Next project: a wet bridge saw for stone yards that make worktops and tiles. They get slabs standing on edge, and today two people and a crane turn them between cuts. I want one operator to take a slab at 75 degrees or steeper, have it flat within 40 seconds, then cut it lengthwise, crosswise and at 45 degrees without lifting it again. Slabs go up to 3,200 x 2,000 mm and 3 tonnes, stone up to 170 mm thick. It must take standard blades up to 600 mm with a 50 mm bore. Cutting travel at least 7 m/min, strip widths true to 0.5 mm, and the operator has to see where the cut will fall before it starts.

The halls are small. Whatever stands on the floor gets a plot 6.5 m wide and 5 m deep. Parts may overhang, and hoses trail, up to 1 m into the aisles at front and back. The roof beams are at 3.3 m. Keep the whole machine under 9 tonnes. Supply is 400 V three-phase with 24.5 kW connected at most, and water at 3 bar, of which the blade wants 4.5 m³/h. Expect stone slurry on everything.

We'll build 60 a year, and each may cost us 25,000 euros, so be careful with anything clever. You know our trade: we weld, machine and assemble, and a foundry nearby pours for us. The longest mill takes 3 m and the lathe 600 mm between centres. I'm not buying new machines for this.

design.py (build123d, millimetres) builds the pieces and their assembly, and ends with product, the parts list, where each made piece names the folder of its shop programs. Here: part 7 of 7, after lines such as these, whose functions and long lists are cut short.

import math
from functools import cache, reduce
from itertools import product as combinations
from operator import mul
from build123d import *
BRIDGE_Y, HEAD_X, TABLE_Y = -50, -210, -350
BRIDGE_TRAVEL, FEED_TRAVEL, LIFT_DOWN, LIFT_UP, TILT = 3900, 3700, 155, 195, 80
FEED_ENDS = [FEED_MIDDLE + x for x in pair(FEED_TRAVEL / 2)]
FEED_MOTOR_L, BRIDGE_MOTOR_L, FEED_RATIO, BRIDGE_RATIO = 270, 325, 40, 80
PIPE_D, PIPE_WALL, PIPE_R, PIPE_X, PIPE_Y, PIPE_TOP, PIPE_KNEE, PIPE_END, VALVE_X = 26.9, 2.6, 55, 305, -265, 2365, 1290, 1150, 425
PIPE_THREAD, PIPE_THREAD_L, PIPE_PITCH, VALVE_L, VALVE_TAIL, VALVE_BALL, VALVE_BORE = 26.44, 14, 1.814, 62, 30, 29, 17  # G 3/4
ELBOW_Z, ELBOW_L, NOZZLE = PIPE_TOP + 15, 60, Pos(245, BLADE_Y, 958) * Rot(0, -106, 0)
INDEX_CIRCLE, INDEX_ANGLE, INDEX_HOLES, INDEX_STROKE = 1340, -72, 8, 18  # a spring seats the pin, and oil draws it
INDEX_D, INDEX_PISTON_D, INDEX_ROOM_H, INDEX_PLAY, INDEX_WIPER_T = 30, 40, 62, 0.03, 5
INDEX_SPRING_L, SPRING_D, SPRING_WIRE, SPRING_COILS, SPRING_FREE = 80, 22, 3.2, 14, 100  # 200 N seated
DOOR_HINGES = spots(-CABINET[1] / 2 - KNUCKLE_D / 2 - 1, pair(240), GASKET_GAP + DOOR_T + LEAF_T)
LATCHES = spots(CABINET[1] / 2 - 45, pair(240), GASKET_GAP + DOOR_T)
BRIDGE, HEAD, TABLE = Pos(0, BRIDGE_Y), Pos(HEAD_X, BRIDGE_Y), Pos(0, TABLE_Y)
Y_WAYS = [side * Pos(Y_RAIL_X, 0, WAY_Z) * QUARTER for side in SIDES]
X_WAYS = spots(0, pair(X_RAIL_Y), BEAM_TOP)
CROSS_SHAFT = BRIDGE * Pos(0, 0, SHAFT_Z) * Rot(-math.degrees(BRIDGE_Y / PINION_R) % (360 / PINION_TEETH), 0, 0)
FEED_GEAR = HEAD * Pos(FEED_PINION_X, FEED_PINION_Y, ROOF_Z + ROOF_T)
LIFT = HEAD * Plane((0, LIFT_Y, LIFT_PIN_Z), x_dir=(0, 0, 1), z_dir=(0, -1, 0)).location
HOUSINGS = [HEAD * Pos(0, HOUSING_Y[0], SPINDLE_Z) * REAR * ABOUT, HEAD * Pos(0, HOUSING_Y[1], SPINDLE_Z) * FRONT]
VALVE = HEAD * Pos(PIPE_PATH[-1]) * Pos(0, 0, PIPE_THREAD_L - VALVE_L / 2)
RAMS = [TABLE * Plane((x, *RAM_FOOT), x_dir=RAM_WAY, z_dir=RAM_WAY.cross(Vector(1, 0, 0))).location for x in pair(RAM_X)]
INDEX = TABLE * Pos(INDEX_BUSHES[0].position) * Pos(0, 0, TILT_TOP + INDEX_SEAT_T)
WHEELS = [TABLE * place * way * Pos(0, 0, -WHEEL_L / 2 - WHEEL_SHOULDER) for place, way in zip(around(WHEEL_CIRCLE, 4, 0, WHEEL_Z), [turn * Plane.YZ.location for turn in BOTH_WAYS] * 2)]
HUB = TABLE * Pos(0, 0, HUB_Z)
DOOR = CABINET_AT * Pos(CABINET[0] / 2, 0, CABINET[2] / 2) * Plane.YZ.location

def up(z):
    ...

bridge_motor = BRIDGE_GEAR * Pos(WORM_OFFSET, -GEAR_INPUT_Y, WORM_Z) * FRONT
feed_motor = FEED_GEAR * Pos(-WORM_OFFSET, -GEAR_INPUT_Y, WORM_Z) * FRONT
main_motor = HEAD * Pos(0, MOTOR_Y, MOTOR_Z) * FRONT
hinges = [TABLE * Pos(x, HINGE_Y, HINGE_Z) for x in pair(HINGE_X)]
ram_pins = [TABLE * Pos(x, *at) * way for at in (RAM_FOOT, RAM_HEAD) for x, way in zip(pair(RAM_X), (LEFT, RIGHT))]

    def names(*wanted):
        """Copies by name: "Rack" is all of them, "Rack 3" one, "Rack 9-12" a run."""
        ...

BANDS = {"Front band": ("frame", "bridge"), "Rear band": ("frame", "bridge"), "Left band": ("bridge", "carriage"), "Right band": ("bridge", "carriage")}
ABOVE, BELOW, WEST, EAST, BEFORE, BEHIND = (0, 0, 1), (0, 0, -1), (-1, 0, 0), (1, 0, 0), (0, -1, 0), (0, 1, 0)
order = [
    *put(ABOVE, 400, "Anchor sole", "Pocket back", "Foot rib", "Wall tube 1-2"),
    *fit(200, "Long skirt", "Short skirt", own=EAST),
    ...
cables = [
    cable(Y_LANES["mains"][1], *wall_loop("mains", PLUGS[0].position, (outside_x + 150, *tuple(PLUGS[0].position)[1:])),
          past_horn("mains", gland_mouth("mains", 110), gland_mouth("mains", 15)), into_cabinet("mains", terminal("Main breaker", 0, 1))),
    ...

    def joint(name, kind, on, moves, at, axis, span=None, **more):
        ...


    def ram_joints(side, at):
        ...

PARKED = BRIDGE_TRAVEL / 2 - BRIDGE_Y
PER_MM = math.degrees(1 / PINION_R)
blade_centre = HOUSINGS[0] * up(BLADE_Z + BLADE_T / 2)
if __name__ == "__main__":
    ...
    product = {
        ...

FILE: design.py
        "joints": [
            joint("bridge", "slide", "frame", "bridge", BRIDGE * Y_WAYS[0], BEHIND, [PARKED - BRIDGE_TRAVEL, PARKED]),
            joint("cross shaft", "hinge", "bridge", "cross shaft", CROSS_SHAFT, EAST),
            joint("bridge rotor", "hinge", "bridge", "bridge rotor", bridge_motor, BEHIND),
            joint("feed", "slide", "bridge", "carriage", HEAD * X_WAYS[0], EAST, [x - HEAD_X for x in FEED_ENDS]),
            joint("feed shaft", "hinge", "carriage", "feed shaft", FEED_GEAR, ABOVE),
            joint("feed rotor", "hinge", "carriage", "feed rotor", feed_motor, BEHIND),
            joint("lift", "slide", "carriage", "head", LIFT, ABOVE, [-LIFT_DOWN, LIFT_UP]),
            joint("spindle", "hinge", "head", "spindle", HOUSINGS[0], BEHIND),
            joint("main rotor", "hinge", "head", "main rotor", main_motor, BEHIND),
            joint("water", "hinge", "head", "valve ball", VALVE, BEHIND, [0, 90], holds_by=["Water valve-1", "Valve ball-1"]),
            # The tilt is held by the valves on both cylinders. The PLC frees it only with the bridge parked and the deck locked at home, pegs to the front
            joint("tilt", "hinge", "frame", "tilt frame", hinges[0], EAST, [0, TILT], after={"bridge": PARKED, "turn": 0, "index": 0}, holds_by=["Tilt barrel-1", "Tilt rod-1"]),
            *ram_joints("left", RAMS[0]),
            *ram_joints("right", RAMS[1]),
            joint("index", "slide", "tilt frame", "index pin", INDEX * up(INDEX_ROOM_H), BELOW, [0, INDEX_STROKE]),
            joint("turn", "hinge", "tilt frame", "deck", HUB, ABOVE, after={"index": INDEX_STROKE}, holds_by=["Index pin-1", "Index bush-1"]),
            *[joint(f"roller {k}", "hinge", "tilt frame", f"roller {k}", at, (at * up(1)).position - at.position) for k, at in enumerate(WHEELS, 1)],
            joint("door", "hinge", "bridge", "door", DOOR * DOOR_HINGES[0], BELOW, [0, 120], after={"lower latch": 90, "upper latch": 90}, holds_by=["Latch cam-1", "Cabinet frame-1"]),
            *[joint(name, "hinge", "door", name, DOOR * at, EAST, [0, 90], holds_by=[f"Latch body-{k}", f"Latch wing-{k}"])
              for k, (name, at) in enumerate(zip(("lower latch", "upper latch"), LATCHES), 1)],
        ],
        "stops": [
            {"joint": "tilt", "at": 0, "between": ["Frame end-4", "Rest bolt-1"]},
            {"joint": "index", "at": 0, "between": ["Index pin-1", "Index bush-1"]},
            {"joint": "index", "at": INDEX_STROKE, "between": ["Index pin-1", "Index seat-1"]},
        ],
        "loops": [{"between": [f"{side} rod", "tilt frame"], "at": pin.position, "axis": EAST} for side, pin in zip(("left", "right"), ram_pins[2:])],
        "couples": [  # each names one rack length, pinion or belt for all that share the work
            {"follows": "cross shaft", "drive": "bridge", "ratio": -PER_MM, "between": ["Pinion-2", "Rack-6"]},
            {"follows": "bridge rotor", "drive": "cross shaft", "ratio": BRIDGE_RATIO, "between": ["Bridge rotor-1", "Bridge worm wheel-1"], "unit": True},
            {"follows": "feed shaft", "drive": "feed", "ratio": PER_MM, "between": ["Pinion-3", "Rack-10"]},
            {"follows": "feed rotor", "drive": "feed shaft", "ratio": FEED_RATIO, "between": ["Feed rotor-1", "Feed worm wheel-1"], "unit": True},
            {"follows": "main rotor", "drive": "spindle", "between": ["Pulley-2", "Pulley-1"], "belt": "Belt-1"},
        ],
        "springs": [{"copy": "Index spring-1", "from": ["tilt frame", INDEX.position], "to": ["index pin", (INDEX * up(INDEX_SPRING_L)).position]}],
        "slings": [[copy, *ends] for band, ends in BANDS.items() for copy in names(band)],
        "drives": [
            {"joint": "bridge", "by": ["Bridge motor-1", "Bridge rotor-1"], "rated": 9700, "peak": 14000, "speed": 66, "brake": True},  # 350 N m on the pinions
            {"joint": "feed", "by": ["Feed motor-1", "Feed rotor-1"], "rated": 7800, "peak": 11500, "speed": 132},  # 280 N m on the pinion
            {"joint": "lift", "by": ["Lift barrel-1", "Lift rod-1"], "rated": 19600, "peak": 19600, "speed": 17, "brake": True},  # 100 bar
            {"joint": "spindle", "by": ["Main motor-1", "Main rotor-1"], "rated": 115, "peak": 250, "speed": 8820},
            {"joint": "tilt", "by": ["Tilt barrel-1", "Tilt rod-1"], "rated": 38000, "peak": 38000, "speed": 2.5, "brake": True},  # both cylinders at 170 bar, named by one
            {"joint": "index", "by": ["Index body-1", "Index pin-1"], "rated": 5000, "peak": 5000, "speed": 40},  # 100 bar on the piston, less the spring
        ],
        "tools": [{"on": "Blade-1", "at": blade_centre.position, "payload_kg": 10}],
        "cables": cables,
        "order": order,
        # Each pair is lined up and bolted tight; its dowel holes are then drilled and reamed through both, and the two are marked as a pair
        "tolerances": {"together": [["Roof", "Front cheek"], ["Roof", "Rear cheek"], ["Truck", "Bridge beam"], ["Truck", "Short bridge beam"],
                                    ["Bridge beam", "Short bridge beam"], ["Lower plate", "Bearing housing"]]},
        "show": [
            {"move": {"bridge": -500, "feed": -900, "lift": 100}, "seconds": 1},
            {"move": {"lift": -140, "spindle": 1080}, "seconds": 0.5},
            {"move": {"feed": 1700, "spindle": 3960}, "seconds": 2, "steady": True},
            {"move": {"lift": LIFT_UP, "spindle": 4320}, "seconds": 0.5},
            {"move": {"bridge": PARKED, "feed": 0}, "seconds": 1},
            {"move": {"index": INDEX_STROKE}, "seconds": 0.2},
            {"move": {"turn": 90}, "seconds": 0.8},
            {"move": {"turn": 0}, "seconds": 0.6},
            {"move": {"index": 0}, "seconds": 0.2},
            {"move": {"tilt": TILT}, "seconds": 1.2},
        ],
        "carries": [{"on": names("Slat"), "newtons": 30000}],
        "stands": False,
        "mounted": names("Anchor sole", "Foot sole", "Power pack", "Anchor", "Floor mat"),
        "spec": {"size": [6500, 5000, None], "grams": 9000000, "volts": 400, "watts": 24500,
                 "flows": [{"of": "water", "bar": 3, "in": (HEAD * Pos(PIPE_X, PIPE_Y + ELBOW_L - 3, ELBOW_Z)).position,
                            "out": (VALVE * up(3 - VALVE_L / 2 - VALVE_TAIL)).position, "open": {"water": 0}, "shut": {"water": 90}, "bore": 15}]},
    }
